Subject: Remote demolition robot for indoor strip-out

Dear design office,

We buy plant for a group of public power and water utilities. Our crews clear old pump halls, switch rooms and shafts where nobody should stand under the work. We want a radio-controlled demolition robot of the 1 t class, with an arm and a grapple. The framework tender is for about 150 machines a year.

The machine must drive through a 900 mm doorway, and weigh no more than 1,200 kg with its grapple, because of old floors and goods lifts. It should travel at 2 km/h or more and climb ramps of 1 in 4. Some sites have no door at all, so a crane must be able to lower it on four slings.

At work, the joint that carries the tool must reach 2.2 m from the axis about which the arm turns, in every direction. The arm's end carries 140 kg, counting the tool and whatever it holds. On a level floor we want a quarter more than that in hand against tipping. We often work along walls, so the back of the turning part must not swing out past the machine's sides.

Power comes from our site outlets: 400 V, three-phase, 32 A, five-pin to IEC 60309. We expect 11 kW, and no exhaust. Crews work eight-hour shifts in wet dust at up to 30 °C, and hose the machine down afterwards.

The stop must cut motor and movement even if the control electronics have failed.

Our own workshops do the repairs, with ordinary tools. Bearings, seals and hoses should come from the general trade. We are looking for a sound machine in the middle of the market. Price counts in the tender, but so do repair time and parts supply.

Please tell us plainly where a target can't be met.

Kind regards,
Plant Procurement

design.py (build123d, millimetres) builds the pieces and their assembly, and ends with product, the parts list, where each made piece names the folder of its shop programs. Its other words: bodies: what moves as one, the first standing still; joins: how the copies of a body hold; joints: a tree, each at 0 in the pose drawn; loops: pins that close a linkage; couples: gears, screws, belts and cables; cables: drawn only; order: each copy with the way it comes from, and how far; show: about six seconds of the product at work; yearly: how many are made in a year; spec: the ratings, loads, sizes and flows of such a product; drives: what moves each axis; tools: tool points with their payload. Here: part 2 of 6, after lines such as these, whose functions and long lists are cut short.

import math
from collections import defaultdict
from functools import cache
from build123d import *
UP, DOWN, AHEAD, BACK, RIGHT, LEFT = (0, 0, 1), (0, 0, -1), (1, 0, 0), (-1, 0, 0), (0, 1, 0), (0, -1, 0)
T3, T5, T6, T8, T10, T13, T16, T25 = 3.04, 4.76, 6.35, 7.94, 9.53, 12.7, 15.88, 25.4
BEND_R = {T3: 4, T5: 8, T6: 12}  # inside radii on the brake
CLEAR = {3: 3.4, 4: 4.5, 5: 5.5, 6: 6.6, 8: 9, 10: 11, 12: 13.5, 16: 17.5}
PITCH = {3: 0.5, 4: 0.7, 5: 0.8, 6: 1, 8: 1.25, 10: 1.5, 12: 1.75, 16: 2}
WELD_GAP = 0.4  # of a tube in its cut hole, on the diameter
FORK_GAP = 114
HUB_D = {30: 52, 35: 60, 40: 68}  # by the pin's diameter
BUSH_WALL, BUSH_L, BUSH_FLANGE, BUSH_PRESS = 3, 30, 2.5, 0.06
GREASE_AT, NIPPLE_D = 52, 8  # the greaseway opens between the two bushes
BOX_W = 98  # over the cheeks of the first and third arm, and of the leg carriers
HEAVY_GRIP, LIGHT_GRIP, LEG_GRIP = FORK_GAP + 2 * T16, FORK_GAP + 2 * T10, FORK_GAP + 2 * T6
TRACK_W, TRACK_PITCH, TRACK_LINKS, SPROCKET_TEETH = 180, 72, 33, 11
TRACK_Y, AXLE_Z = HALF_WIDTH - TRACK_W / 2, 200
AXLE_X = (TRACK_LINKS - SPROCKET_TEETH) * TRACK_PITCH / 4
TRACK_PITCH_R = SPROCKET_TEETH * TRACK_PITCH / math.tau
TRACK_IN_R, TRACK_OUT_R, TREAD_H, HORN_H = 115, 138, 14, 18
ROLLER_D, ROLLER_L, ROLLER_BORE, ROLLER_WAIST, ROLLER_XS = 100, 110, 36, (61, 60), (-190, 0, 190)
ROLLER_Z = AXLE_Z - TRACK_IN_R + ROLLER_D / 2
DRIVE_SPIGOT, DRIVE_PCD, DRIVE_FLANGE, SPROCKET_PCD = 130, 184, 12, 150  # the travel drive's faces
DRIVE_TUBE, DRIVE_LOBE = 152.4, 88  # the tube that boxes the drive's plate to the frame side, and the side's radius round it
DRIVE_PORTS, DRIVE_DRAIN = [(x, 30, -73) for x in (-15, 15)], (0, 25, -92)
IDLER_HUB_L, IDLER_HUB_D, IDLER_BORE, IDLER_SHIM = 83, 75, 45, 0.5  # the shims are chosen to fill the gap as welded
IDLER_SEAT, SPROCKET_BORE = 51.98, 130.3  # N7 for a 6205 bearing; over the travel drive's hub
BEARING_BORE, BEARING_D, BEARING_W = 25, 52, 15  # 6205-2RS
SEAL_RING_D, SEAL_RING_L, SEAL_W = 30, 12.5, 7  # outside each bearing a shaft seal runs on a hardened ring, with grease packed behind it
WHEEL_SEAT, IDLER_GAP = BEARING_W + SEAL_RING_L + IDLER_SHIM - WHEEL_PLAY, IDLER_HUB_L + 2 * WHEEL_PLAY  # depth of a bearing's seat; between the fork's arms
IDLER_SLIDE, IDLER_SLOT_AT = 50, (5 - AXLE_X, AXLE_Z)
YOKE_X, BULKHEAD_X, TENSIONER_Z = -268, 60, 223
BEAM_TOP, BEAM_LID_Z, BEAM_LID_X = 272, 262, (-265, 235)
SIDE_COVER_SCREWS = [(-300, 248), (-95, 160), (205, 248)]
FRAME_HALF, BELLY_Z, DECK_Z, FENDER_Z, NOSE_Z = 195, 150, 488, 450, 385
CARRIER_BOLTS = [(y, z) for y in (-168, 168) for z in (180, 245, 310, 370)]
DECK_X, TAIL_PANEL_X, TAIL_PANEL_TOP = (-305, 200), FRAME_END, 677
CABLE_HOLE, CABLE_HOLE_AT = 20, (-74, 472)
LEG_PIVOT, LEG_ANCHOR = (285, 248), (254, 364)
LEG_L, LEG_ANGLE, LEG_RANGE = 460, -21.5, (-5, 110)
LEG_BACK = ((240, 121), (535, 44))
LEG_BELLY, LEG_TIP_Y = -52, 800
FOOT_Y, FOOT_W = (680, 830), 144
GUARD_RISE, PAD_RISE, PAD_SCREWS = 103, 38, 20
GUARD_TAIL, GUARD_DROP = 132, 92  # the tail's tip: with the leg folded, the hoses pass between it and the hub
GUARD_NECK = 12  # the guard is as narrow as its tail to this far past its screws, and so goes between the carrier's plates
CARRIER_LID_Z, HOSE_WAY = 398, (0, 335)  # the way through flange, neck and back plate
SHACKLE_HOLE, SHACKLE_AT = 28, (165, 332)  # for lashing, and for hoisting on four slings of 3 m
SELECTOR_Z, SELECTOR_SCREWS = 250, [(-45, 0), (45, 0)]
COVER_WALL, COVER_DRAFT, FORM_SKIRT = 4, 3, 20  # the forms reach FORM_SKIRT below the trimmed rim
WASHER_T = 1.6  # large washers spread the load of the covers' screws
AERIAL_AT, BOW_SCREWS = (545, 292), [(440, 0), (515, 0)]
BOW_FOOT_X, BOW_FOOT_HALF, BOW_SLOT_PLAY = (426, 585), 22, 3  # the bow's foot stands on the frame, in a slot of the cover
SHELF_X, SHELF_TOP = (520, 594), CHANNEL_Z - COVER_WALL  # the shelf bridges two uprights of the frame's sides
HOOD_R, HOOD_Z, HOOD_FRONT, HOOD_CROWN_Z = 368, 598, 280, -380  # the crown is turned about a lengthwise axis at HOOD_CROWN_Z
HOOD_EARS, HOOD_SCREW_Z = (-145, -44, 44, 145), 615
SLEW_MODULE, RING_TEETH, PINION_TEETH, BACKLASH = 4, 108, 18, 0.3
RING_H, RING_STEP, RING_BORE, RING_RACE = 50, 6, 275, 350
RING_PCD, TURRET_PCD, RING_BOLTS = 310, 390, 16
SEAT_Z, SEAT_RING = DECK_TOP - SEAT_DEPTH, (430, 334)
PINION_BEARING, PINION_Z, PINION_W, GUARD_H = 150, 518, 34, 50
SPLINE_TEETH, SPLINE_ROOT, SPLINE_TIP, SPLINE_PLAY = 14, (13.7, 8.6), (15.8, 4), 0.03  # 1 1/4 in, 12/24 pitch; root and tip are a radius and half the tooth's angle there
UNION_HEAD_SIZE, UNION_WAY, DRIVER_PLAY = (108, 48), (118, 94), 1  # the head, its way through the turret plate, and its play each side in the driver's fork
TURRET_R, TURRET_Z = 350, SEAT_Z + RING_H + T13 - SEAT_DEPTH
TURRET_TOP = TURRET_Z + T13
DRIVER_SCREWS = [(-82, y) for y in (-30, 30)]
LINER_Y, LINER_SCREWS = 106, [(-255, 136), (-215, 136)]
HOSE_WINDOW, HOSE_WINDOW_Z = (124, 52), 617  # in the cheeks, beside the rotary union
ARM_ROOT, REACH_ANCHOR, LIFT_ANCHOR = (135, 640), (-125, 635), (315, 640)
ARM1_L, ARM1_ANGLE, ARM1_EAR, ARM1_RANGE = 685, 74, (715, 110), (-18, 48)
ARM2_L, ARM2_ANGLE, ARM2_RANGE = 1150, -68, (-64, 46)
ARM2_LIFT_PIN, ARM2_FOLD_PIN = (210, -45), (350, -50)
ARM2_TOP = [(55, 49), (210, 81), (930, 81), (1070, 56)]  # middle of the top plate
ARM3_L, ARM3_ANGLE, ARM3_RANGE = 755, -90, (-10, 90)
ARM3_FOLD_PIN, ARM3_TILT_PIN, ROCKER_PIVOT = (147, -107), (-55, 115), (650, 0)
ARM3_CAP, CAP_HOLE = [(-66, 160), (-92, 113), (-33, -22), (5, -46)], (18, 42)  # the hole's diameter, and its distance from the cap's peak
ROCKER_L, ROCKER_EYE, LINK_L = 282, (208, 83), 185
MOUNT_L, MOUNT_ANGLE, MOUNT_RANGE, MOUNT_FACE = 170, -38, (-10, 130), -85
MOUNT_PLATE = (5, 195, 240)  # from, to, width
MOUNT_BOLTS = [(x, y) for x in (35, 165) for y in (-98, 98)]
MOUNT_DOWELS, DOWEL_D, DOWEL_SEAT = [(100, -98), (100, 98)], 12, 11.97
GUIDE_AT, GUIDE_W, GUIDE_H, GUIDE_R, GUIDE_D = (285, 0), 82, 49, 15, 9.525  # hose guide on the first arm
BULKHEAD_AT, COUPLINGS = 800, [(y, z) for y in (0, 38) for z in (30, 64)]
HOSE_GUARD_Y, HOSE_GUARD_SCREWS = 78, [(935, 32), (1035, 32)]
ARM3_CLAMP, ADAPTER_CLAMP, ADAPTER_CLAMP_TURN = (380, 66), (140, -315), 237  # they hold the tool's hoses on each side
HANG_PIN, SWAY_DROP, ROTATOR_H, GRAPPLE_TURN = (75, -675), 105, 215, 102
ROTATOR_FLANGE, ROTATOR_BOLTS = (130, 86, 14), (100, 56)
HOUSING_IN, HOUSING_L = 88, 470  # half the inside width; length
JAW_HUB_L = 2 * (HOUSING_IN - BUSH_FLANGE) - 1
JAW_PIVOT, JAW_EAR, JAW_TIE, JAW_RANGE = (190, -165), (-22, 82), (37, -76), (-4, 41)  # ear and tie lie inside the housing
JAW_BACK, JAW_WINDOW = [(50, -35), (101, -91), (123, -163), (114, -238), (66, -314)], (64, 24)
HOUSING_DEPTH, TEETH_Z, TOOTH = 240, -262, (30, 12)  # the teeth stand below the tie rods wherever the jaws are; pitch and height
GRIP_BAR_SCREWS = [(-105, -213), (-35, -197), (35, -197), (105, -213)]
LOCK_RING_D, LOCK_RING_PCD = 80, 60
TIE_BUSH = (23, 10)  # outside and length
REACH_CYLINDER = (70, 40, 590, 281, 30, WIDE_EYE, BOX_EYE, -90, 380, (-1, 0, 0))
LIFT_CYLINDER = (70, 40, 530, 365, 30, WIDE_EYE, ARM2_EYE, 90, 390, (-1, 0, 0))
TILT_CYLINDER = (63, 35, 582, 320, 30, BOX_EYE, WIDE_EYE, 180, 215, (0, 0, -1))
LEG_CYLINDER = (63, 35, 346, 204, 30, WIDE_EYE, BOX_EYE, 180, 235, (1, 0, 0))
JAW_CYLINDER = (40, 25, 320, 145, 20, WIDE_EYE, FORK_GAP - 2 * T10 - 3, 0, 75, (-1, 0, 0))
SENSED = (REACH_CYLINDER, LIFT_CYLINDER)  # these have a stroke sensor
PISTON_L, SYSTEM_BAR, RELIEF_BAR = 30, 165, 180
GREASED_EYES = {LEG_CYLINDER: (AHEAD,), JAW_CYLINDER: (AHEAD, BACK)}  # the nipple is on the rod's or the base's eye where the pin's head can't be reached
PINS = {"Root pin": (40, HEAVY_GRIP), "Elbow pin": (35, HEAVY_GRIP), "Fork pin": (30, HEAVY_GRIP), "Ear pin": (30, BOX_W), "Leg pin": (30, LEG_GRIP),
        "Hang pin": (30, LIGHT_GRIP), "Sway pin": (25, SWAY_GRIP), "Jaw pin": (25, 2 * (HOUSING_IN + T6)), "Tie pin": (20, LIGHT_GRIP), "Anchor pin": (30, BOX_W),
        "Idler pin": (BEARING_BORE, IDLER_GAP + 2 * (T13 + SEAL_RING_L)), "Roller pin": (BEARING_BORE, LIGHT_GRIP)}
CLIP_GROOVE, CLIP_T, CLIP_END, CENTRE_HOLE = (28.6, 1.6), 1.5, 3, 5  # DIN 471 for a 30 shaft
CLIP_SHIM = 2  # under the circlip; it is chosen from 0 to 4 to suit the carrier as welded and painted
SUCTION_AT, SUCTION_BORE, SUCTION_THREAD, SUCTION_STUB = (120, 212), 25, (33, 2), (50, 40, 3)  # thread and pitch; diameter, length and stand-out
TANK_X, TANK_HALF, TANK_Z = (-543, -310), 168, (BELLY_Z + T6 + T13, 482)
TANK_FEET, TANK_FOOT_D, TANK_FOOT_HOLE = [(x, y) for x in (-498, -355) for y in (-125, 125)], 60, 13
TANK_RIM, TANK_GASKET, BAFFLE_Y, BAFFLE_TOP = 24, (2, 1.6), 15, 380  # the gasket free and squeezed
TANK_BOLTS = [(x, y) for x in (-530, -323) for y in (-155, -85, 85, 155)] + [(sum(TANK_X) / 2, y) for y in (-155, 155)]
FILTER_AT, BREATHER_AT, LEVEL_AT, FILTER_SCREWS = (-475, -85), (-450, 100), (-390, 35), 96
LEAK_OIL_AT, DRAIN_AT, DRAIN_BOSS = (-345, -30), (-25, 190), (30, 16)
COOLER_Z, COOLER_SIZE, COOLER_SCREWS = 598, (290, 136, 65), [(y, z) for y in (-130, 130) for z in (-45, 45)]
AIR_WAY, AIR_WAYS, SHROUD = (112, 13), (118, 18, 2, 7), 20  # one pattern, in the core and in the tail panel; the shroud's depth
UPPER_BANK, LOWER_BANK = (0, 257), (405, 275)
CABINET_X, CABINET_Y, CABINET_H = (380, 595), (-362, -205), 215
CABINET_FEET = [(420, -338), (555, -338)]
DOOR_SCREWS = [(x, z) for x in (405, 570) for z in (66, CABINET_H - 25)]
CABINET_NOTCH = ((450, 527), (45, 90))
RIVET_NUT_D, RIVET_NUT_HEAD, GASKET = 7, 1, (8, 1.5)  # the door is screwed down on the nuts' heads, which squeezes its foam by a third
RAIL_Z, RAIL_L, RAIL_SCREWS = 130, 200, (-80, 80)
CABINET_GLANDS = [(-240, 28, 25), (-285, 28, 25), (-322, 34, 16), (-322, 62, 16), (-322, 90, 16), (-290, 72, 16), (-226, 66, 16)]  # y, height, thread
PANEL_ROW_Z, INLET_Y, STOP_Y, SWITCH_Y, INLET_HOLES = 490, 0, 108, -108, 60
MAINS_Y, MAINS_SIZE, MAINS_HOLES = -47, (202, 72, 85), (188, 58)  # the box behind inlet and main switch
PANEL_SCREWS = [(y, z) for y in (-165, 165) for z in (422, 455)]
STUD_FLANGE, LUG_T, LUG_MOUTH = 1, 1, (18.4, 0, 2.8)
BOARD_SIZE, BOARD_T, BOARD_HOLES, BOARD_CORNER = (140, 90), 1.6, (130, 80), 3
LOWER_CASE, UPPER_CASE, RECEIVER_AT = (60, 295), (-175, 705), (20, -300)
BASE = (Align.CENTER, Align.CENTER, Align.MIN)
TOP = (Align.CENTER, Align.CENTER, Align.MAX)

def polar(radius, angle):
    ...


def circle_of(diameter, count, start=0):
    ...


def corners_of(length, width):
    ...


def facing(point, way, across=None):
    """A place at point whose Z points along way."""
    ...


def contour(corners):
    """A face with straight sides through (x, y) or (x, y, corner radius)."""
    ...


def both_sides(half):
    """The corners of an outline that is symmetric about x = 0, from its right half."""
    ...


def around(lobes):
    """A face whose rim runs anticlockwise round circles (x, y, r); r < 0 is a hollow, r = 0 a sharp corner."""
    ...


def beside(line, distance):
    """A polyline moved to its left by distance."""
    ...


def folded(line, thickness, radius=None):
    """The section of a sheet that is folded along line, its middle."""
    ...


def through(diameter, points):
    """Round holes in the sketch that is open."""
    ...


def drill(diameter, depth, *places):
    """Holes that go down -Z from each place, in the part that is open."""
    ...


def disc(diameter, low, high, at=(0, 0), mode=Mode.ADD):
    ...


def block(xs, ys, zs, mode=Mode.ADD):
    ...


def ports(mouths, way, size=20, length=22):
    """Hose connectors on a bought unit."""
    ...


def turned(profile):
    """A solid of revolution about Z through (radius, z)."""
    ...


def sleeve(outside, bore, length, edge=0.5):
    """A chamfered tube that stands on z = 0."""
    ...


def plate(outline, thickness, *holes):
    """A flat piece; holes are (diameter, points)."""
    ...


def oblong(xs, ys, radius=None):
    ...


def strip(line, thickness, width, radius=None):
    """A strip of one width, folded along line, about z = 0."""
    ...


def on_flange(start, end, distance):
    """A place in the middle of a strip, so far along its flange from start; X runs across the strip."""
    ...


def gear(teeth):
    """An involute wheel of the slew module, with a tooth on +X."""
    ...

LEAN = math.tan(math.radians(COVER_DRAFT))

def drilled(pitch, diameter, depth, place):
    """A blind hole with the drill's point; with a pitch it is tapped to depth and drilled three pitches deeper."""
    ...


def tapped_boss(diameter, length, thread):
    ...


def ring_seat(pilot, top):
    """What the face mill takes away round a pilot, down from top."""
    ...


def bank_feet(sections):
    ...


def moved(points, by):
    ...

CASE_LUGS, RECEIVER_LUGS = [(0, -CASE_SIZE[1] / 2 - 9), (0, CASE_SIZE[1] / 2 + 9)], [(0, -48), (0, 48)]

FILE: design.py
# ---------------------------------------------------------------- tracks
def beam_plate(lobes, *holes):
    with BuildPart() as side:
        with BuildSketch():
            add(around([(-AXLE_X - 25, AXLE_Z, 42), (ROLLER_XS[0] - 30, ROLLER_Z - 3, 28), *lobes, (-AXLE_X + 70, BEAM_TOP - 30, 30)]))
            with Locations(IDLER_SLOT_AT):  # a ring on the idler's pin slides here
                SlotCenterToCenter(IDLER_SLIDE, SEAL_RING_D + 0.4, mode=Mode.SUBTRACT)
            through(BEARING_BORE, [(x, ROLLER_Z) for x in ROLLER_XS])
            for diameter, points in holes:
                through(diameter, points)
        extrude(amount=T10)
    return side.part


@cache
def make_inner_beam_plate():
    return beam_plate([(AXLE_X, AXLE_Z, 108), (240, BEAM_TOP + 100, -100)], (DRIVE_SPIGOT + 0.3, [(AXLE_X, AXLE_Z)]), (10, moved(circle_of(DRIVE_PCD, 6), (AXLE_X, AXLE_Z))))


@cache
def make_outer_beam_plate():
    return beam_plate([(ROLLER_XS[-1] + 22, ROLLER_Z - 3, 28), (230, BEAM_TOP - 10, 10)], (40, [(-20, TENSIONER_Z)]), (CLEAR[10], SIDE_COVER_SCREWS))


@cache
def make_beam_lid():
    return plate(oblong(BEAM_LID_X, (-FORK_GAP / 2, FORK_GAP / 2)), T6)


@cache
def make_beam_bulkhead():
    return plate(oblong((-FORK_GAP / 2, FORK_GAP / 2), (178, BEAM_LID_Z)), T13, (CLEAR[16], [(0, TENSIONER_Z)]))


STUB_SECTION = dict(w=152.4, h=76.2, wall=6.35, r=12.7)
STUB_L = TRACK_Y - FORK_GAP / 2 - T10 - FRAME_HALF


@cache
def make_beam_stub():
    w, h, wall, r = STUB_SECTION.values()
    with BuildPart() as stub:
        with BuildSketch():
            RectangleRounded(w, h, r)
            RectangleRounded(w - 2 * wall, h - 2 * wall, r - wall, mode=Mode.SUBTRACT)
        extrude(amount=STUB_L)
    return stub.part


@cache
def make_drive_tube():
    with BuildPart() as tube:
        with BuildSketch():
            Circle(DRIVE_TUBE / 2)
            Circle(DRIVE_TUBE / 2 - T10, mode=Mode.SUBTRACT)
        extrude(amount=STUB_L)
    return tube.part


@cache
def make_left_track_cover():
    """Flat on z = 0, with its top and bottom edge folded in."""
    low, high, z = 124, 278, T3 / 2
    with BuildPart() as cover:
        with BuildSketch(Plane.YZ.offset(-335)):
            add(folded([(low - 13, z - 11), (low, z), (high, z), (high + 13, z - 11)], T3))
        extrude(amount=500)
        with BuildSketch():
            add(contour([(-335, low + 8), (165, low + 8), (190, low + 8, 10), (235, 178, 10), (235, high - 8, 6), (-415, high - 8, 25), (-452, 222, 25), (-440, 170, 25), (-385, low + 8, 25)]))
        extrude(amount=T3)
        drill(CLEAR[8], T3, *[(*p, T3) for p in SIDE_COVER_SCREWS])
    return cover.part


@cache
def make_right_track_cover():
    return mirror(make_left_track_cover(), Plane.XY)


@cache
def make_sprocket():
    with BuildPart() as sprocket:
        with BuildSketch() as sketch:
            Circle(TRACK_IN_R)
            with PolarLocations(0, SPROCKET_TEETH):
                add(contour([(105, -20), (137, -9, 5), (137, 9, 5), (105, 20)]))
            fillet([v for v in sketch.vertices() if Vector(v).length < TRACK_IN_R + 0.1], 4)
            through(SPROCKET_BORE, [(0, 0)])
            through(CLEAR[10], circle_of(SPROCKET_PCD, 8))
        extrude(amount=T25)
    return sprocket.part


@cache
def make_roller():
    """The waist clears the track's guide horns. Each seat's shoulder is relieved, so it bears on the outer ring only."""
    r, seat, waist, end = ROLLER_D / 2, IDLER_SEAT / 2, ROLLER_WAIST[0] / 2, ROLLER_L / 2
    floor = WHEEL_SEAT - end
    half = [(ROLLER_BORE / 2, floor + 1), (IDLER_BORE / 2, floor + 1), (IDLER_BORE / 2, floor), (seat, floor), (seat, 0.5 - end), (seat + 0.5, -end),
            (r - 2, -end), (r, 2 - end), (r, -ROLLER_WAIST[1] / 2), (waist, -ROLLER_WAIST[1] / 2)]
    return turned([*half, *[(x, -z) for x, z in reversed(half)]])


@cache
def make_idler_disc():
    return plate(Circle(TRACK_IN_R), T25, (IDLER_HUB_D + WELD_GAP, [(0, 0)]), (40, circle_of(152, 6)))


@cache
def make_idler_hub():
    r, seat, end = IDLER_HUB_D / 2, IDLER_SEAT / 2, IDLER_HUB_L / 2
    half = [(IDLER_BORE / 2, WHEEL_SEAT - end), (seat, WHEEL_SEAT - end), (seat, 0.5 - end), (seat + 0.5, -end), (r - 1, -end), (r, 1 - end)]
    return turned([*half, *[(x, -z) for x, z in reversed(half)]])


@cache
def bearing_sleeve(hub_length):
    return sleeve(31, BEARING_BORE + 0.5, hub_length - 2 * WHEEL_SEAT)


def make_idler_sleeve():
    return bearing_sleeve(IDLER_HUB_L)


def make_roller_sleeve():
    return bearing_sleeve(ROLLER_L)


@cache
def make_idler_fork_arm():
    return plate(around([(-AXLE_X, AXLE_Z, 30), (YOKE_X, 182, 0), (YOKE_X, 250, 0)]), T13, (BEARING_BORE, [(-AXLE_X, AXLE_Z)]))


@cache
def make_idler_yoke():
    half = FORK_GAP / 2 - 0.5
    return plate(oblong((-half, half), (180, 257), 2), T16, (CLEAR[16], [(0, TENSIONER_Z)]))


# ---------------------------------------------------------------- legs
def carrier_plate(*holes):
    (py, pz), (ay, az) = LEG_PIVOT, LEG_ANCHOR
    half = [(150, 195, 25), (py, pz, 42), (ay, az, 32), (178, 412, -42), (108, 390, 15)]
    return plate(around(both_sides(half)), T10, (HUB_D[30] + WELD_GAP, [(-py, pz), (py, pz)]), (30, [(-ay, az), (ay, az)]), *holes)


@cache
def make_carrier_face():
    return carrier_plate((CLEAR[6], moved(SELECTOR_SCREWS, (0, SELECTOR_Z))), (SHACKLE_HOLE, both_sides([SHACKLE_AT])))


@cache
def make_carrier_back():
    return carrier_plate((80, [HOSE_WAY]))


@cache
def make_carrier_lid():
    return plate(oblong((-106, 106), (T10 - BOX_W / 2, BOX_W / 2 - T10)), T6)


@cache
def make_carrier_neck():
    with BuildPart() as neck:
        with BuildSketch():
            add(oblong((-122, 122), (182, 392), 15))
            add(contour([(-92, 210, 15), (92, 210, 15), (92, 366, 15), (-92, 366, 15)]), mode=Mode.SUBTRACT)
        extrude(amount=T25)
    return neck.part


@cache
def make_carrier_flange():
    with BuildPart() as flange:
        with BuildSketch():
            add(oblong((-FRAME_HALF, FRAME_HALF), (BELLY_Z, 402), 10))
            add(oblong((-92, 92), (210, 366), 15), mode=Mode.SUBTRACT)
            through(12, CARRIER_BOLTS)
        extrude(amount=T13)
    return flange.part


def on_leg(y, z):
    """A point of the lowered leg, in the leg's own frame."""
    return tuple((Vector(y, z) - Vector(LEG_PIVOT)).rotate(Axis.Z, -LEG_ANGLE))[:2]


@cache
def make_left_leg_half():
    """A cheek with half of the leg's back folded over; the halves are welded down the middle."""
    start, end = (Vector(p) for p in LEG_BACK)
    along = (end - start).normalized()
    down = Vector(along.Y, -along.X)
    fold = BEND_R[T6] + T6
    heel, toe = on_leg(FOOT_Y[0] + 15, T13), on_leg(LEG_TIP_Y, T13)
    with BuildPart() as half:
        with BuildSketch(Plane.XY.offset(FORK_GAP / 2)):
            add(around([(0, 0, 45), (70, LEG_BELLY + 20, 20), (*heel, 0), (*toe, 0), (*tuple(end + down * (fold + 4))[:2], 0),
                        (*tuple(start + down * (fold + 4))[:2], 0), (62, 108, 18)]))
            through(30, [(0, 0), (LEG_L, 0)])
        extrude(amount=T6)
        with BuildSketch(Plane(start, x_dir=UP, z_dir=along)):
            z = (FORK_GAP + T6) / 2
            add(folded([(0, T6 / 2), (z, T6 / 2), (z, fold + 5)], T6))
        extrude(amount=(end - start).length)
    return half.part


@cache
def make_right_leg_half():
    return mirror(make_left_leg_half(), Plane.XY)


@cache
def make_leg_belly():
    return plate(oblong((80, 400), (-FORK_GAP / 2, FORK_GAP / 2)), T5)


@cache
def make_foot():
    return plate(oblong(FOOT_Y, (-FOOT_W / 2, FOOT_W / 2), 12), T13)


@cache
def make_leg_guard():
    """Rides on the rod's eye, which is GUARD_RISE below the origin; the tail dips between the carrier's plates when the leg folds."""
    side, tail, z = (LEG_GRIP + 3.5 + T5) / 2, BOX_W / 2 - T10 - 2.5, T5 / 2
    with BuildPart() as guard:
        with BuildSketch(Plane.YZ.offset(-290)):
            add(folded([(-side, -38), (-side, z), (side, z), (side, -38)], T5))
        extrude(amount=255)
        with BuildSketch():
            add(contour([(-36, -side + 14), (-28, -side + 14), (-GUARD_NECK, -tail), (2, -tail), (2, tail), (-GUARD_NECK, tail), (-28, side - 14), (-36, side - 14)]))
        extrude(amount=T5)
        with BuildSketch(Plane.XZ):
            add(folded([(0, z), (28, z), (GUARD_TAIL, z - GUARD_DROP)], T5))
        extrude(amount=tail, both=True)
        drill(CLEAR[8], T5, (0, -PAD_SCREWS, T5), (0, PAD_SCREWS, T5))
    return guard.part


@cache
def make_guard_post():
    return sleeve(21, CLEAR[8], GUARD_RISE - PAD_RISE)


# ---------------------------------------------------------------- tank, cabinet, tail panel
@cache
def make_tank_shell():
    """One side and half of the floor."""
    y, z = TANK_HALF - T3 / 2, TANK_Z[0] + T3 / 2
    with BuildPart() as shell:
        with BuildSketch(Plane.YZ.offset(TANK_X[0])):
            add(folded([(-y, TANK_Z[1]), (-y, z), (0, z)], T3))
        extrude(amount=TANK_X[1] - TANK_X[0])
    return shell.part


def tank_wall(*holes):
    return plate(contour(both_sides([(TANK_HALF - T3, TANK_Z[0] + T3, BEND_R[T3]), (TANK_HALF - T3, TANK_Z[1])])), T3, *holes)


@cache
def make_tank_front():
    return tank_wall()


@cache
def make_tank_back():
    return tank_wall((SUCTION_STUB[0] + WELD_GAP, [SUCTION_AT]), (18, [DRAIN_AT]))


@cache
def make_tank_baffle():
    """A weir between return and suction; its cut corners let both sides drain."""
    x0, x1, floor = TANK_X[0] + T3, TANK_X[1] - T3, TANK_Z[0] + T3
    return plate(contour([(x0 + 15, floor), (x1 - 15, floor), (x1, floor + 15), (x1, BAFFLE_TOP), (x0, BAFFLE_TOP), (x0, floor + 15)]), T3)


@cache
def make_tank_foot():
    return plate(Circle(TANK_FOOT_D / 2), T13, (10, [(0, 0)]))


@cache
def make_suction_stub():
    """Tapped right through: the strainer goes in from inside the tank, the valve from outside."""
    return tapped_boss(*SUCTION_STUB[:2], SUCTION_THREAD[0])


def tank_rim(thickness, bolt):
    (x0, x1), y = TANK_X, TANK_HALF
    return plate(oblong((x0, x1), (-y, y), 3) - oblong((x0 + TANK_RIM, x1 - TANK_RIM), (TANK_RIM - y, y - TANK_RIM), 10), thickness, (bolt, TANK_BOLTS))


@cache
def make_tank_flange():
    return tank_rim(T10, 6)


@cache
def make_tank_gasket():
    return tank_rim(TANK_GASKET[0], CLEAR[6])


@cache
def make_tank_lid():
    return plate(oblong(TANK_X, (-TANK_HALF, TANK_HALF), 3), T10, (68, [FILTER_AT]), (8, moved(circle_of(FILTER_SCREWS, 2, 90), FILTER_AT)),
                 (16, [BREATHER_AT, LEVEL_AT, LEAK_OIL_AT]), (CLEAR[6], TANK_BOLTS))


@cache
def make_cabinet_shell():
    """Back and both sides; z = 0 is the fender."""
    (x0, x1), (y0, y1), h = CABINET_X, CABINET_Y, T3 / 2
    with BuildPart() as shell:
        with BuildSketch():
            add(folded([(x0 + h, y0), (x0 + h, y1 - h), (x1 - h, y1 - h), (x1 - h, y0)], T3))
        extrude(amount=CABINET_H)
        for y, z, thread in CABINET_GLANDS:
            drill(thread + 0.3, 5, facing((x0 - 1, y, z), BACK))
        drill(CLEAR[5], 5, *[facing(((x0 + x1) / 2 + x, y1 + 1, RAIL_Z), RIGHT) for x in RAIL_SCREWS])
    return shell.part


def cabinet_end(screw_z, *holes):
    """Floor or roof, with a lip for the door's screws."""
    (x0, x1), (y0, y1), h = CABINET_X, CABINET_Y, T3 / 2
    with BuildPart() as end:
        with BuildSketch(Plane.YZ.offset(x0 + T3)):
            add(folded([(y1 - T3, h), (y0 + h, h), (y0 + h, screw_z + 9)], T3))
        extrude(amount=x1 - x0 - 2 * T3)
        fillet(end.edges().filter_by(Axis.Z).group_by(Axis.Y)[-1], BEND_R[T3])
        drill(RIVET_NUT_D, 5, *[facing((x, y0 - 1, screw_z), LEFT) for x, _ in DOOR_SCREWS[::2]])
        for diameter, points in holes:
            drill(diameter, T3, *[(*p, T3) for p in points])
    return end.part

@cache
def make_cabinet_floor():
    """The contactor goes in through a notch in the lip."""
    with BuildPart() as floor:
        add(cabinet_end(DOOR_SCREWS[0][1], (CLEAR[6], CABINET_FEET)))
        with BuildSketch(Plane.XZ.offset(-CABINET_Y[0])):
            add(oblong(*CABINET_NOTCH, 6))
        extrude(amount=-T3, mode=Mode.SUBTRACT)
    return floor.part


@cache
def make_cabinet_roof():
    return cabinet_end(CABINET_H - DOOR_SCREWS[1][1])


@cache
def make_cabinet_door():
    return plate(oblong(CABINET_X, (0.5, CABINET_H), 4), T3, (CLEAR[5], DOOR_SCREWS))


@cache
def make_tail_panel():
    """Carries cooler, inlet, main switch and stop button."""
    with BuildPart() as panel:
        with BuildSketch():
            add(contour(both_sides([(180, 408, 5), (180, 600, 20), (150, TAIL_PANEL_TOP, 10)])))
            with Locations((0, COOLER_Z)), GridLocations(*AIR_WAYS):
                RectangleRounded(*AIR_WAY, 3, mode=Mode.SUBTRACT)
            through(CLEAR[8], PANEL_SCREWS)
            through(CLEAR[6], moved(COOLER_SCREWS, (0, COOLER_Z)))
            through(60, [(INLET_Y, PANEL_ROW_Z)])
            through(5, moved(corners_of(INLET_HOLES, INLET_HOLES), (INLET_Y, PANEL_ROW_Z)))
            through(CLEAR[5], moved(corners_of(*MAINS_HOLES), (MAINS_Y, PANEL_ROW_Z)))
            through(22.3, [(STOP_Y, PANEL_ROW_Z), (SWITCH_Y, PANEL_ROW_Z)])
        extrude(amount=T5)
    return panel.part


@cache
def make_bow_shelf():
    """Leads the pull of the supply cable from the bow into both sides of the frame."""
    half = [(SHELF_X[1], FRAME_HALF), (SHELF_X[0], FRAME_HALF), (SHELF_X[0], 130, 30), (BOW_FOOT_X[0], 40, 15)]
    return plate(contour([*half, *[(x, -y, *rest) for x, y, *rest in reversed(half)]]), T10, (10, BOW_SCREWS))


@cache
def make_valve_driver_board():
    """Sixteen protected, current-controlled outputs and a CAN node; one in the body, one in the turret."""
    return plate(RectangleRounded(*BOARD_SIZE, BOARD_CORNER), BOARD_T, (3.2, corners_of(*BOARD_HOLES)))


# ---------------------------------------------------------------- slew and turret
KEY_W, KEY_RISE = 10, 3.3  # DIN 6885 for a 38 shaft
TURRET_BOLTS = circle_of(TURRET_PCD, RING_BOLTS, 180 / RING_BOLTS)


def spline(play=0):
    """The section of the slew motor's splined shaft, its flanks drawn straight; with play, the bore that fits it."""
    flanks = (-1, (SPLINE_ROOT, SPLINE_TIP)), (1, (SPLINE_TIP, SPLINE_ROOT))
    tooth = [(r + play, side * (half + math.degrees(play / r))) for side, ends in flanks for r, half in ends]
    return contour([polar(r, angle + k * 360 / SPLINE_TEETH) for k in range(SPLINE_TEETH) for r, angle in tooth])


@cache
def make_slew_pinion():
    with BuildPart() as pinion:
        with BuildSketch() as outline:
            add(gear(PINION_TEETH))
            fillet(outline.vertices().group_by(lambda corner: round(Vector(corner).length, 1))[0], SLEW_MODULE / 2)
            add(spline(SPLINE_PLAY), mode=Mode.SUBTRACT)
        extrude(amount=PINION_W, dir=UP)
    return pinion.part


@cache
def make_turret_plate():
    banks = [(x, side * y) for side in (-1, 1) for x, y in moved(bank_feet(3), UPPER_BANK)]
    liners = [(x, side * y) for side in (-1, 1) for x, y in LINER_SCREWS]
    return plate(Circle(TURRET_R) - RectangleRounded(*UNION_WAY, 8), T13, (CLEAR[12], TURRET_BOLTS), (8, banks + liners + DRIVER_SCREWS), (22, circle_of(RING_PCD, 2, 90)))


@cache
def make_seat_ring():
    """Welded under the turret plate on z = 0; it carries the seat and pilot of the slew ring."""
    with BuildPart() as ring:
        with BuildSketch():
            Circle(SEAT_RING[0] / 2)
            Circle(SEAT_RING[1] / 2, mode=Mode.SUBTRACT)
            through(CLEAR[12], TURRET_BOLTS)
        extrude(amount=T13)
        add(ring_seat(RING_RACE, T13), mode=Mode.SUBTRACT)
    return ring.part


@cache
def make_turret_cheek():
    with BuildPart() as cheek:
        with BuildSketch():
            add(around([(-190, TURRET_TOP, 0), (322, TURRET_TOP, 0), (*LIFT_ANCHOR, 36), (*ARM_ROOT, 55), (15, 645, 56), (*REACH_ANCHOR, 40)]))
            through(40, [ARM_ROOT])
            through(30, [REACH_ANCHOR, LIFT_ANCHOR])
            with Locations((0, HOSE_WINDOW_Z)):
                RectangleRounded(*HOSE_WINDOW, 10, mode=Mode.SUBTRACT)
        extrude(amount=T16)
    return cheek.part


def ear_face(z):
    return HOOD_R - (z - HOOD_Z) * LEAN - COVER_WALL - 0.1


@cache
def make_hood_ear():
    """Stands on the turret plate's rim and reaches over the body cover; X is the radius."""
    with BuildPart() as ear:
        with BuildSketch():
            add(contour([(320, TURRET_TOP), (345, TURRET_TOP), (349, 601, 4), (ear_face(601), 601), (ear_face(630), 630), (320, 630, 15)]))
        extrude(amount=T13)
        drilled(PITCH[6], 6, 14, facing((ear_face(HOOD_SCREW_Z - COVER_WALL * LEAN), HOOD_SCREW_Z - COVER_WALL * LEAN, T13 / 2), (1, LEAN, 0)))
    return ear.part


@cache
def make_union_driver():
    """A fork that turns the union's head by its flanks, and leaves it free every other way."""
    root, gap = -UNION_HEAD_SIZE[0] / 2 - 4, UNION_HEAD_SIZE[1] / 2 + DRIVER_PLAY
    half = [(-100, 45, 8), (20, 45, 8), (20, gap + 3), (14, gap), (root, gap, 3)]
    return plate(contour([*half, *[(x, -y, *rest) for x, y, *rest in reversed(half)]]), T10, (CLEAR[8], DRIVER_SCREWS))


def slot_liner(side, opening, *holes):
    """The black wall of the arm's slot, with a foot that is screwed to the turret plate; hoses pass ahead of opening."""
    y, z = side * (LINER_Y + T5 / 2), TURRET_TOP + T5 / 2
    with BuildPart() as liner:
        with BuildSketch(Plane.YZ.offset(-272)):
            add(folded([(y + side * 44, z), (y, z), (y, 620)], T5))
        extrude(amount=74)
        with BuildSketch(Plane.XZ.offset(-y)):
            add(contour([(-272, 600), (opening, 600, 5), (opening, 770, 20), (20, 790, 5), (20, 838, 5), (-110, 828), (-300, 786, 10), (-310, 640, 10)]))
            for diameter, points in holes:
                through(diameter, points)
        extrude(amount=T5 / 2, both=True)
        drill(CLEAR[8], T5, *[(x, side * y, TURRET_TOP + T5) for x, y in LINER_SCREWS])
    return liner.part


@cache
def make_left_slot_liner():
    return slot_liner(1, -190)


@cache
def make_right_slot_liner():
    return slot_liner(-1, -95, (4, moved(CASE_LUGS, UPPER_CASE)))


# ---------------------------------------------------------------- arms
BOX_GAP = BOX_W - 2 * T10


@cache
def make_first_arm_cheek():
    return plate(around([(0, 0, 48), (ARM1_L, 0, 46), (*ARM1_EAR, 36), (480, 262, -200)]), T10,
                 (HUB_D[40] + WELD_GAP, [(0, 0)]), (HUB_D[35] + WELD_GAP, [(ARM1_L, 0)]), (30, [ARM1_EAR]))


@cache
def make_first_arm_front():
    return plate(oblong((30, ARM1_L - 25), (-BOX_GAP / 2, BOX_GAP / 2)), T6)


@cache
def make_first_arm_back():
    return strip([(30, 42), (505, 54), (625, 74)], T6, BOX_GAP)


@cache
def make_hose_guide():
    """A rod bent to a U, with its ends on z = 0."""
    half = GUIDE_W / 2
    with BuildPart() as guide:
        with BuildLine() as path:
            FilletPolyline((0, -half, 0), (0, -half, GUIDE_H), (0, half, GUIDE_H), (0, half, 0), radius=GUIDE_R)
        with BuildSketch(Plane((0, -half, 0))):
            Circle(GUIDE_D / 2)
        sweep(path=path.line)
    return guide.part


def under_top(start, end):
    """Corners along the underside of the second arm's top plate, from end back to start."""
    line = beside(ARM2_TOP, -T6 / 2)
    height = lambda x: next(a[1] + (b[1] - a[1]) * (x - a[0]) / (b[0] - a[0]) for a, b in zip(line, line[1:]) if x <= b[0] or b == line[-1])
    return [(end, height(end) - 0.05, 0), *[(x, y - 0.1, 0) for x, y in reversed(line[1:-1]) if start < x < end], (start, height(start) - 0.05, 0)]


@cache
def make_second_arm_side():
    return plate(around([(70, -10, 0), (*ARM2_LIFT_PIN, 32), (*ARM2_FOLD_PIN, 32), (560, -208, -200), (1064, -8, 0), *under_top(70, 1064)]), T6,
                 (31, [ARM2_LIFT_PIN, ARM2_FOLD_PIN]))


@cache
def make_second_arm_top():
    narrow, wide = FORK_GAP / 2, HEAVY_GRIP / 2
    with BuildPart() as top:
        add(strip(ARM2_TOP, T6, 2 * wide))
        with BuildSketch(Plane.XZ):  # waisted between the two forks
            for side in (-1, 1):
                add(contour([(235, side * (wide + 1)), (330, side * narrow, 150), (810, side * narrow, 150), (905, side * (wide + 1))]))
        extrude(amount=-100, mode=Mode.SUBTRACT)
    return top.part


@cache
def make_second_arm_floor():
    return plate(oblong((85, 1028), (T6 - FORK_GAP / 2, FORK_GAP / 2 - T6)), T6)


@cache
def make_rear_fork_plate():
    return plate(around([(0, 0, 47), (*ARM2_LIFT_PIN, 40), (280, -130, -56), (*ARM2_FOLD_PIN, 38), (385, 0, 14), *under_top(57, 240)]), T16,
                 (35, [(0, 0)]), (30, [ARM2_LIFT_PIN, ARM2_FOLD_PIN]))


@cache
def make_front_fork_plate():
    return plate(around([(860, 22, 20), (ARM2_L, 0, 46), *under_top(900, 1068)]), T16, (35, [(ARM2_L, 0)]), (8, HOSE_GUARD_SCREWS))


@cache
def make_coupling_bracket():
    """X is the height on the arm, Y stands out from its side."""
    return plate(contour([(-20, 0), (58, 0), (58, 84, 12), (-20, 84, 12)]), T6, (18.5, COUPLINGS))


@cache
def make_left_hose_guard():
    """A grey shelf over the hose couplings; z = 0 lies on the fork plate."""
    y = HOSE_GUARD_Y - T5 / 2
    with BuildPart() as guard:
        with BuildSketch(Plane.YZ.offset(915)):
            add(folded([(16, -T5 / 2), (y, -T5 / 2), (y, -24)], T5))
        extrude(amount=140)
        with BuildSketch(Plane.XZ.offset(-y)):
            add(contour([(705, -17, 10), (715, -72, 20), (800, -90, 100), (1075, -90, 40), (1118, -50, 15), (1118, -17, 10)]))
        extrude(amount=T5 / 2, both=True)
        drill(CLEAR[8], T5, *HOSE_GUARD_SCREWS)
    return guard.part


@cache
def make_right_hose_guard():
    return mirror(make_left_hose_guard(), Plane.XY)


@cache
def make_third_arm_cheek():
    x, y = ARM3_CLAMP
    outline = around([(*ARM3_TILT_PIN, 38), (0, 0, 44), (*ARM3_FOLD_PIN, 34), (340, -206, -160), (ARM3_L, 0, 40),
                      (x + 36, y - 10, -10), (x, y, 18), (x - 36, y - 8, -10), (170, 200, -148)])  # with an ear for the hose clamp
    return plate(outline, T10, (HUB_D[35] + WELD_GAP, [(0, 0)]), (HUB_D[30] + WELD_GAP, [ROCKER_PIVOT, (ARM3_L, 0)]), (30, [ARM3_TILT_PIN, ARM3_FOLD_PIN]), (6, [ARM3_CLAMP]))


@cache
def make_third_arm_front():
    return strip([(60, 54), (170, 46), (725, 35)], T6, BOX_GAP)


@cache
def make_third_arm_back():
    return strip([(195, -84), (245, -58), (325, -41), (725, -35)], T6, BOX_GAP)


@cache
def make_third_arm_cap():
    with BuildPart() as cap:
        add(strip(ARM3_CAP, T6, BOX_GAP))
        drill(CAP_HOLE[0], 2 * T6, on_flange(*ARM3_CAP[1:3], CAP_HOLE[1]) * Pos(0, 0, T6))
    return cap.part


@cache
def make_rod_guard():
    """Rides on the tilt cylinder's rod eye, at the origin, and slides over the barrel."""
    side, z = tube_of(TILT_CYLINDER) / 2 + 6, T3 / 2
    with BuildPart() as guard:
        with BuildSketch(Plane.YZ.offset(-410)):
            add(folded([(-side, -52), (-side, z), (side, z), (side, -52)], T3))
        extrude(amount=375)
        with BuildSketch():
            add(contour([(-36, -29), (14, -29, 8), (14, 29, 8), (-36, 29)]))
        extrude(amount=T3)
        drill(CLEAR[8], T3, (0, -PAD_SCREWS, T3), (0, PAD_SCREWS, T3))
    return guard.part


@cache
def make_rocker():
    """Curved round the tool mount's pivot."""
    return plate(around([(0, 0, 34), (140, -22, -66), (ROCKER_L, 0, 33), (*ROCKER_EYE, 35), (95, 55, 50)]), T16, (30, [(0, 0), ROCKER_EYE, (ROCKER_L, 0)]))


@cache
def make_link_web():
    with BuildPart() as web:
        with BuildSketch():
            add(oblong((0, LINK_L), (-22, 22)))
            through(HUB_D[30] + WELD_GAP, [(0, 0), (LINK_L, 0)])
            add(oblong((18, LINK_L - 18), (-30, 30)), mode=Mode.INTERSECT)
        extrude(amount=T13)
    return web.part


@cache
def make_mount_cheek():
    return plate(around([(0, 0, 36), (MOUNT_PLATE[0] + 10, MOUNT_FACE, 0), (MOUNT_PLATE[1] - 10, MOUNT_FACE, 0), (MOUNT_L, 0, 34), (MOUNT_L / 2, 88, -70)]), T16,
                 (30, [(0, 0), (MOUNT_L, 0)]))


def tool_plate(thickness, bolt, dowel):
    x0, x1, width = MOUNT_PLATE
    return plate(oblong((x0, x1), (-width / 2, width / 2), 20), thickness, (bolt, MOUNT_BOLTS), (dowel, MOUNT_DOWELS), (70, [((x0 + x1) / 2, 0)]))


@cache
def make_mount_plate():
    return tool_plate(T16, 16, DOWEL_SEAT)


# ---------------------------------------------------------------- adapter and grapple
ADAPTER_FACE = MOUNT_FACE - T16 - T13


@cache
def make_adapter_plate():
    return tool_plate(T13, CLEAR[16], DOWEL_D + 0.2)


@cache
def make_adapter_cheek():
    return plate(around([(MOUNT_PLATE[1] - 15, ADAPTER_FACE, 0), (MOUNT_PLATE[0] + 15, ADAPTER_FACE, 0), (-225, -390, -300), (*HANG_PIN, 34), (85, -420, 105)]), T10,
                 (30, [HANG_PIN]), (6, [ADAPTER_CLAMP]))


@cache
def make_adapter_web():
    return strip([(168, ADAPTER_FACE - 8), (180, -445), (138, -560)], T6, FORK_GAP)


@cache
def make_pendulum_plate():
    return plate(around([(0, -SWAY_DROP, 28), (44, 0, 6), (-44, 0, 6)]), T10, (25, [(0, -SWAY_DROP)]))


ROOF_HALF, ROOF_DROP = 50, 45


@cache
def make_grapple_top():
    return plate(oblong((-HOUSING_L / 2 + 20, HOUSING_L / 2 - 20), (-ROOF_HALF, ROOF_HALF), 4), T13, (CLEAR[10], corners_of(*ROTATOR_BOLTS)))


@cache
def make_grapple_side():
    """Wall and sloping roof; it is drawn on the +Y side of the housing."""
    y, half = HOUSING_IN + T6 / 2, HOUSING_L / 2
    with BuildPart() as side:
        with BuildSketch(Plane.YZ.offset(20 - half)):
            add(folded([(ROOF_HALF + 2.3, -4), (y, -ROOF_DROP), (y, -80)], T6))
        extrude(amount=HOUSING_L - 40)
        with BuildSketch(Plane.XZ.offset(-y)):
            add(contour(both_sides([(half - 40, -HOUSING_DEPTH, 32), (half, -195, 40), (half, -130, 40), (half - 20, -70)])))
            through(PINS["Jaw pin"][0], both_sides([JAW_PIVOT]))
            through(6, moved(circle_of(LOCK_RING_PCD, 4, 45), JAW_PIVOT))
            through(CLEAR[8], GRIP_BAR_SCREWS)
        extrude(amount=T6 / 2, both=True)
    return side.part


@cache
def make_grip_bar():
    (pitch, height), half, top = TOOTH, 135, -184
    teeth = [(x + dx, TEETH_Z + dz) for x in range(-half, half, pitch) for dx, dz in ((0, height), (pitch / 2, 0))]
    return plate(contour([*teeth, (half, TEETH_Z + height), (half, top, 20), (-half, top, 20)]), T10, (8, GRIP_BAR_SCREWS))


@cache
def make_jaw_hub():
    return sleeve(HUB_D[30], PINS["Jaw pin"][0] + 2 * BUSH_WALL, JAW_HUB_L, 1)


@cache
def make_jaw_cheek():
    """About its pivot; +X is outward."""
    x, y, r = -130, -222, 197  # the hollow that grips; round notches leave teeth along it
    notches = moved([polar(r, angle) for angle in range(-10, 36, 5)], (x, y))
    return plate(around([(*JAW_EAR, 22), (0, 0, 40), (x, y, -r), (54, -338, 6), (-50, -178, 180)]), T10,
                 (HUB_D[30] + WELD_GAP, [(0, 0)]), (20, [JAW_EAR, JAW_TIE]), (12, notches))


@cache
def make_jaw_back():
    with BuildPart() as back:
        add(strip(JAW_BACK, T6, FORK_GAP, 40))
        with BuildSketch(on_flange(*JAW_BACK[:2], 27)):
            SlotOverall(*JAW_WINDOW)
        extrude(amount=T6, both=True, mode=Mode.SUBTRACT)
    return back.part


TIE_L = math.dist((-JAW_PIVOT[0] - JAW_EAR[0], JAW_EAR[1]), (JAW_PIVOT[0] + JAW_TIE[0], JAW_TIE[1]))


@cache
def make_tie_rod():
    return plate(around([(0, 0, 20), (TIE_L, 0, 20)]), T10, (TIE_BUSH[0], [(0, 0), (TIE_L, 0)]))


@cache
def make_tie_spacer():
    return sleeve(28, 20.5, JAW_CYLINDER[6])


# ---------------------------------------------------------------- standard parts
def shank(diameter, length):
    r = diameter / 2
    return [(0, -length), (r - 0.6, -length), (r, 0.6 - length), (r, 0)]


def hexagon(flats, low, high, mode=Mode.ADD):
    with Locations((0, 0, low)):
        add(extrude(Face(Wire.make_polygon(circle_of(flats / math.cos(math.pi / 6), 6))), high - low, mode=Mode.PRIVATE), mode=mode)


@cache
def make_cap_screw(diameter, length):
    head, key = {3: (5.5, 2.5), 4: (7, 3), 5: (8.5, 4), 6: (10, 5), 8: (13, 6), 10: (16, 8), 12: (18, 10), 16: (24, 14)}[diameter]
    with BuildPart() as screw:
        add(turned([*shank(diameter, length), (head / 2, 0), (head / 2, 0.9 * diameter), (head * 0.44, diameter), (0, diameter)]))
        hexagon(key, 0.45 * diameter, diameter, Mode.SUBTRACT)
    return screw.part


@cache
def make_button_screw(diameter, length):
    head, height, key = {5: (9.5, 2.75, 3), 6: (10.5, 3.3, 4), 8: (14, 4.4, 5), 10: (17.5, 5.5, 6)}[diameter]
    with BuildPart() as screw:
        add(turned([*shank(diameter, length), (head / 2, 0), (head / 2, 0.15 * height), (head * 0.42, 0.6 * height), (key * 0.62, height), (0, height)]))
        hexagon(key, 0.4 * height, height, Mode.SUBTRACT)
    return screw.part


@cache
def make_hex_bolt(diameter, length):
    flats, height = {10: (16, 6.4), 12: (18, 7.5), 16: (24, 10)}[diameter]
    with BuildPart() as bolt:
        add(turned([*shank(diameter, length), (0, 0)]))
        hexagon(flats, 0, height)
    return bolt.part


@cache
def make_lock_nut(diameter):
    flats, height, collar = {5: (8, 4.7, 6.2), 6: (10, 5.2, 7), 8: (13, 6.8, 9.2), 10: (16, 8.4, 11.4)}[diameter]
    with BuildPart() as nut:
        hexagon(flats, 0, height)
        disc(flats * 0.9, height, collar)
        disc(diameter, 0, collar, mode=Mode.SUBTRACT)
    return nut.part


@cache
def make_set_screw():
    with BuildPart() as screw:
        add(turned([(0, -12), (2.75, -12), (4, -10.75), (4, 0), (0, 0)]))
        hexagon(4, -4, 0, Mode.SUBTRACT)
    return screw.part


@cache
def make_rivet_nut():
    """Closed end; its head bears on z = 0. The collar that folds behind the sheet is left off."""
    r = RIVET_NUT_D / 2
    return turned([(0, -16), (r - 0.4, -16), (r, -15.6), (r, 0), (5, 0), (5, RIVET_NUT_HEAD), (2.8, RIVET_NUT_HEAD), (2.8, -6.5), (2.5, -6.5), (2.5, -14.5), (0, -14.5)])


@cache
def make_earth_stud():
    return turned([(0, 0), (3.75, 0), (3.75, STUD_FLANGE), (3, STUD_FLANGE), (3, 11.4), (2.4, 12), (0, 12)])


@cache
def make_earth_lug():
    with BuildPart() as lug:
        disc(12, 0, LUG_T)
        block((0, 13), (-2.4, 2.4), (0, LUG_T))
        with Locations(facing(LUG_MOUTH, AHEAD)):
            Cylinder(LUG_MOUTH[2], 6.2, align=TOP)
        disc(6.4, 0, LUG_T, mode=Mode.SUBTRACT)
    return lug.part


@cache
def make_drain_plug():
    with BuildPart() as plug:
        add(turned([*shank(16, 12), (11, 0), (11, 5), (0, 5)]))
        hexagon(8, -2.5, 5, Mode.SUBTRACT)
    return plug.part


@cache
def make_grommet():
    """Its cone is pushed through the hole."""
    r = CABLE_HOLE / 2
    return turned([(6, -2), (r + 2.5, -2), (r + 2.5, 0), (r, 0), (r, T8), (r + 1.2, T8), (r - 1, T8 + 4), (6, T8 + 4)])


@cache
def make_door_gasket():
    """Foam strip round the cabinet's door, at its free thickness."""
    (x0, x1), (width, thickness) = CABINET_X, GASKET
    return plate(oblong((x0, x1), (9, CABINET_H - 9)) - oblong((x0 + width, x1 - width), (9 + width, CABINET_H - 9 - width)), thickness)


@cache
def make_dowel():
    return turned([(0, 0), (DOWEL_D / 2 - 1, 0), (DOWEL_D / 2, 2), (DOWEL_D / 2, 26), (DOWEL_D / 2 - 1, 28), (0, 28)])


@cache
def make_grease_nipple():
    with BuildPart() as nipple:
        add(turned([*shank(NIPPLE_D, 5.5), (2, 0), (3.25, 8.5), (2, 10.5), (0, 10.5)]))
        hexagon(9, 0, 3)
    return nipple.part


ANGLED_D = 8  # thread, major diameter
ANGLED_DEEP = 5.5  # length of the thread
ANGLED_AF = 9  # hexagon, across flats
ANGLED_BODY = 12.5  # height of the hexagon
ANGLED_ANGLE = 90  # the head's lean from the thread's axis
ANGLED_Z = 8.0  # height at which the head's axis leaves the thread's
ANGLED_OUT = 4.5  # along the head's axis to its foot
ANGLED_HEAD = 6.5  # diameter of the head's bead, which the coupler grips


def make_angled_nipple():
    lean = math.radians(ANGLED_ANGLE)
    along = (math.sin(lean), 0, math.cos(lean))
    with BuildPart() as nipple:
        Cylinder(ANGLED_D / 2, ANGLED_DEEP, align=(Align.CENTER, Align.CENTER, Align.MAX))
        chamfer(nipple.edges().group_by(Axis.Z)[0], 0.6)
        with BuildSketch():
            RegularPolygon(ANGLED_AF / 2, 6, major_radius=False, rotation=30)  # a flat faces +x
        extrude(amount=ANGLED_BODY)
        with BuildSketch(Plane(origin=(0, 0, ANGLED_Z), x_dir=(along[2], 0, -along[0]), z_dir=(0, -1, 0))):  # half the head
            f = ANGLED_OUT
            Polygon((0, 0), (3, 0), (3, f), (2.45, f + 1.4), (2.45, f + 2.8), (ANGLED_HEAD / 2, f + 3.8), (ANGLED_HEAD / 2, f + 4.9), (1.6, f + 7.5), (0, f + 7.5), align=None)
        revolve(axis=Axis((0, 0, ANGLED_Z), along))
        with Locations(Plane(origin=(0, 0, ANGLED_Z), x_dir=(along[2], 0, -along[0]), z_dir=along).offset(ANGLED_OUT + 7.5)):
            Cylinder(1, 1, mode=Mode.SUBTRACT)
            with Locations((0, 0, -0.9)):
                Sphere(0.9)  # the ball that closes it
        with Locations((0, 0, -ANGLED_DEEP)):
            Cylinder(1.25, ANGLED_DEEP + ANGLED_Z, align=(Align.CENTER, Align.CENTER, Align.MIN), mode=Mode.SUBTRACT)
    return nipple.part


@cache
def make_bush(pin):
    """Flanged; the flange bears on z = 0."""
    r, s = pin / 2 + BUSH_WALL + BUSH_PRESS / 2, pin / 2 + 0.02
    return turned([(s, -BUSH_L + BUSH_FLANGE), (r - 0.5, -BUSH_L + BUSH_FLANGE), (r, 1.5 - BUSH_L + BUSH_FLANGE), (r, 0), (pin / 2 + 9, 0), (pin / 2 + 9, BUSH_FLANGE),
                   (s + 0.5, BUSH_FLANGE), (s, BUSH_FLANGE - 0.5)])


@cache
def make_tie_bush():
    outside, length = TIE_BUSH
    return sleeve(outside + BUSH_PRESS, PINS["Tie pin"][0] + 0.04, length, 0.4)


@cache
def make_circlip():
    """As it sits in its groove."""
    r = CLIP_GROOVE[0] / 2
    with BuildPart() as clip:
        with BuildSketch():
            with Locations((-0.8, 0)):
                Circle(r + 2.7)
            add(oblong((r - 3, r + 4.5), (-7, 7), 2))
            Circle(r, mode=Mode.SUBTRACT)
            add(oblong((0, 2 * r), (-1.5, 1.5)), mode=Mode.SUBTRACT)
            through(2, [(r + 2, -4.2), (r + 2, 4.2)])
        extrude(amount=CLIP_T)
    return clip.part


@cache
def make_bearing_inner_ring():
    return sleeve(33.6, BEARING_BORE, BEARING_W, 0.3)


@cache
def make_bearing_outer_ring():
    return sleeve(BEARING_D, 33.8, BEARING_W, 0.3)


@cache
def make_cover_washer():
    return sleeve(18, 6.4, WASHER_T, 0.1)


@cache
def make_idler_shim():
    return plate(Circle(35 / 2), IDLER_SHIM, (BEARING_BORE + 0.1, [(0, 0)]))


@cache
def make_anchor_shim():
    return plate(Circle(42 / 2), CLIP_SHIM, (PINS["Anchor pin"][0] + 0.1, [(0, 0)]))


@cache
def make_seal_ring():
    return sleeve(SEAL_RING_D, BEARING_BORE, SEAL_RING_L, 0.3)


@cache
def make_wheel_seal():
    """Its outer face, with the dust lip, lies on z = 0; the sprung lip points down to the grease."""
    r, s, w = BEARING_D / 2, SEAL_RING_D / 2, SEAL_W
    return turned([(s, -0.3), (s + 1.5, 0), (r - 0.5, 0), (r, -0.5), (r, 0.5 - w), (r - 0.5, -w), (r - 2.5, -w), (r - 2.5, -2), (s + 2.5, -2), (s + 2.5, 0.5 - w), (s + 1.5, 0.5 - w),
                   (s, 2 - w), (s, 2.3 - w), (s + 1.4, -1.8), (s, -0.7)])


# ---------------------------------------------------------------- cylinders
def tube_of(cylinder):
    return cylinder[0] + (8 if cylinder == REACH_CYLINDER else 10)


def valve_ports(cylinder):
    """The two mouths of a cylinder's counterbalance valve, and the way they face."""
    side, station, way = cylinder[7:]
    middle = Vector(station, tube_of(cylinder) / 2 + 11, 0)
    spread = Vector(UP) if way[0] else Vector(AHEAD)
    turn = lambda v: v.rotate(Axis.X, side)
    return [turn(middle + Vector(way) * 48 + spread * offset) for offset in (-17, 17)], turn(Vector(way))


def sensor_socket(cylinder):
    """The mouth of the stroke sensor's socket on the base cap, and the way it faces. The first arm comes down close over the lift cylinder's, so that one is angled"""
    x, r = cylinder[4] / 2 + 30, tube_of(cylinder) / 2
    return ((x, r + 7, 8), UP) if cylinder == LIFT_CYLINDER else ((x, r + 11, 0), RIGHT)


def eye_nipple(cylinder, way):
    return facing(Vector(way) * (cylinder[4] / 2 + 12), way)


def eye(x, pin, width, toward, neck):
    disc(pin + 24, -width / 2, width / 2, (x, 0))
    with Locations(facing((x, 0, 0), (toward, 0, 0))):
        Cylinder(neck / 2, pin / 2 + 20, align=BASE)


@cache
def make_barrel(cylinder):
    """Base pin at the origin, along Z; the rod comes out toward +X."""
    bore, rod, closed, stroke, pin, width, _, side, station, _ = cylinder
    r, base = tube_of(cylinder) / 2, pin / 2 + 16
    floor, front = base + 12, min(closed - base - 3, max(base + stroke + 175, station + 54))  # the tube reaches past its valve
    roof = floor + PISTON_L + stroke
    with BuildPart() as barrel:
        add(Rot(0, 90, 0) * turned([(0, base), (r - 6, base), (r, base + 6), (r, front - 22), (r - 1, front - 21), (r, front - 20), (r, front - 3), (r - 3, front),
                                    (rod / 2 + 0.05, front), (rod / 2 + 0.05, roof), (bore / 2, roof), (bore / 2, floor), (0, floor)]))
        eye(0, pin, width, 1, rod)
        disc(pin + 0.1, -width, width, mode=Mode.SUBTRACT)
        with Locations(Rot(side, 0, 0)):  # the valve's block, and a steel pipe to each end of the tube that it doesn't sit on
            block((station - 28, station + 28), (r - 3, r + 22), (-28, 28))
            for far in (base + 75, front - 60):
                if abs(far - station) > 60:
                    block((far - 10, far + 10), (r - 2, r + 13), (-8, 8))
                    with Locations(facing((min(far, station), r + 6, 0), AHEAD)):
                        Cylinder(5, abs(far - station), align=BASE)
        mouths, way = valve_ports(cylinder)
        ports(mouths, way, 18)
        with Locations(*[facing(mouth, -way) for mouth in mouths]):  # a cartridge for each chamber, with the cap over its setting screw
            hexagon(15, 70, 86)
            disc(12, 86, 100)
        if BACK in GREASED_EYES.get(cylinder, ()):
            drill(NIPPLE_D, 14, eye_nipple(cylinder, BACK))
        if cylinder in SENSED:
            mouth, way = sensor_socket(cylinder)
            if way == UP:
                with Locations(mouth):
                    block((-7, 7), (-11, 7), (-25, -11))
            ports([mouth], way, 12, 13)
    return barrel.part

@cache
def make_rod(cylinder):
    """Rod pin at the origin. The eyes of the leg and tilt cylinders have a pad for their guards."""
    bore, rod, closed, _, pin, _, width, *_ = cylinder
    tail = pin / 2 + 28 - closed
    with BuildPart() as piston:
        add(Rot(0, 90, 0) * turned([(0, tail), (bore / 2 - 0.05, tail), (bore / 2 - 0.05, tail + PISTON_L), (rod / 2, tail + PISTON_L), (rod / 2, -pin / 2 - 5), (0, -pin / 2 - 5)]))
        eye(0, pin, width, -1, rod)
        if cylinder in (LEG_CYLINDER, TILT_CYLINDER):
            block((-13, 13), (0, PAD_RISE), (-32, 32))
            drill(8, 18, *[facing((0, PAD_RISE, z), RIGHT) for z in (-PAD_SCREWS, PAD_SCREWS)])
        if AHEAD in GREASED_EYES.get(cylinder, ()):
            drill(NIPPLE_D, 14, eye_nipple(cylinder, AHEAD))
        disc(pin + 0.1, -width, width, mode=Mode.SUBTRACT)
    return piston.part


# ---------------------------------------------------------------- running gear
def along_track(distance):
    """The place on the track's pitch line at that distance from its rear end: X points out, Y onward."""
    quarter, run = TRACK_PITCH_R * math.pi / 2, 2 * AXLE_X
    s = (distance + quarter) % (2 * run + 4 * quarter)
    half, s = divmod(s, run + 2 * quarter)
    turn = math.degrees(min(s, 2 * quarter) / TRACK_PITCH_R) - 90
    return Rot(0, 0, 180 * half) * Pos(AXLE_X, 0) * Rot(0, 0, turn) * Pos(0, max(s - 2 * quarter, 0))


@cache
def make_rubber_track():
    with BuildPart() as track:
        with BuildSketch():
            SlotCenterToCenter(2 * AXLE_X, 2 * TRACK_OUT_R)
            SlotCenterToCenter(2 * AXLE_X, 2 * TRACK_IN_R, mode=Mode.SUBTRACT)
        extrude(amount=TRACK_W / 2, both=True)
        with Locations(*[along_track((k + 0.5 + side / 4) * TRACK_PITCH) * Pos(TRACK_OUT_R + TREAD_H / 2 - 4, 0, side * 51) * Rot(side * 12, 0, 0)
                         for k in range(TRACK_LINKS) for side in (-1, 1)]):
            Box(TREAD_H + 8, 32, 70)
        with Locations(*[along_track((k + 0.5) * TRACK_PITCH) * Pos(TRACK_IN_R - HORN_H / 2 + 2, 0, side * 21) for k in range(TRACK_LINKS) for side in (-1, 1)]):
            Box(HORN_H + 4, 22, 12)
        with Locations(*[along_track(k * TRACK_PITCH) * Pos(TRACK_PITCH_R, 0) for k in range(TRACK_LINKS)]):
            Box(40, 46, 28, mode=Mode.SUBTRACT)
    return track.part


SPROCKET_SEAT = (FORK_GAP - T25) / 2


@cache
def make_travel_drive_housing():
    """Its flange bears on z = 0; Z points outward."""
    with BuildPart() as housing:
        disc(DRIVE_SPIGOT, -36, 0)
        disc(DRIVE_PCD + 22, 0, DRIVE_FLANGE)
        disc(100, DRIVE_FLANGE, 100)
        drill(CLEAR[10], DRIVE_FLANGE, *[(*p, DRIVE_FLANGE) for p in circle_of(DRIVE_PCD, 6)])
        block((-28, 28), (-10, 10), (-100, -36))
        ports(DRIVE_PORTS, RIGHT, 18, 20)
        ports([DRIVE_DRAIN], RIGHT, 12, 16)
    return housing.part


@cache
def make_travel_drive_hub():
    r = DRIVE_SPIGOT / 2
    with BuildPart() as hub:
        add(turned([(50.1, 12.5), (74, 12.5), (74, 27), (83.5, 27), (83.5, SPROCKET_SEAT), (r, SPROCKET_SEAT), (r, 116), (r - 4, 120), (52, 120), (50, 117), (0, 117), (0, 100.5), (50.1, 100.5)]))
        drill(10, SPROCKET_SEAT - 27, *[(*p, SPROCKET_SEAT) for p in circle_of(SPROCKET_PCD, 8)])
        for at in circle_of(64, 2):  # oil plugs
            disc(16, 117, 121, at)
    return hub.part


TENSIONER_L = BULKHEAD_X - YOKE_X - T16
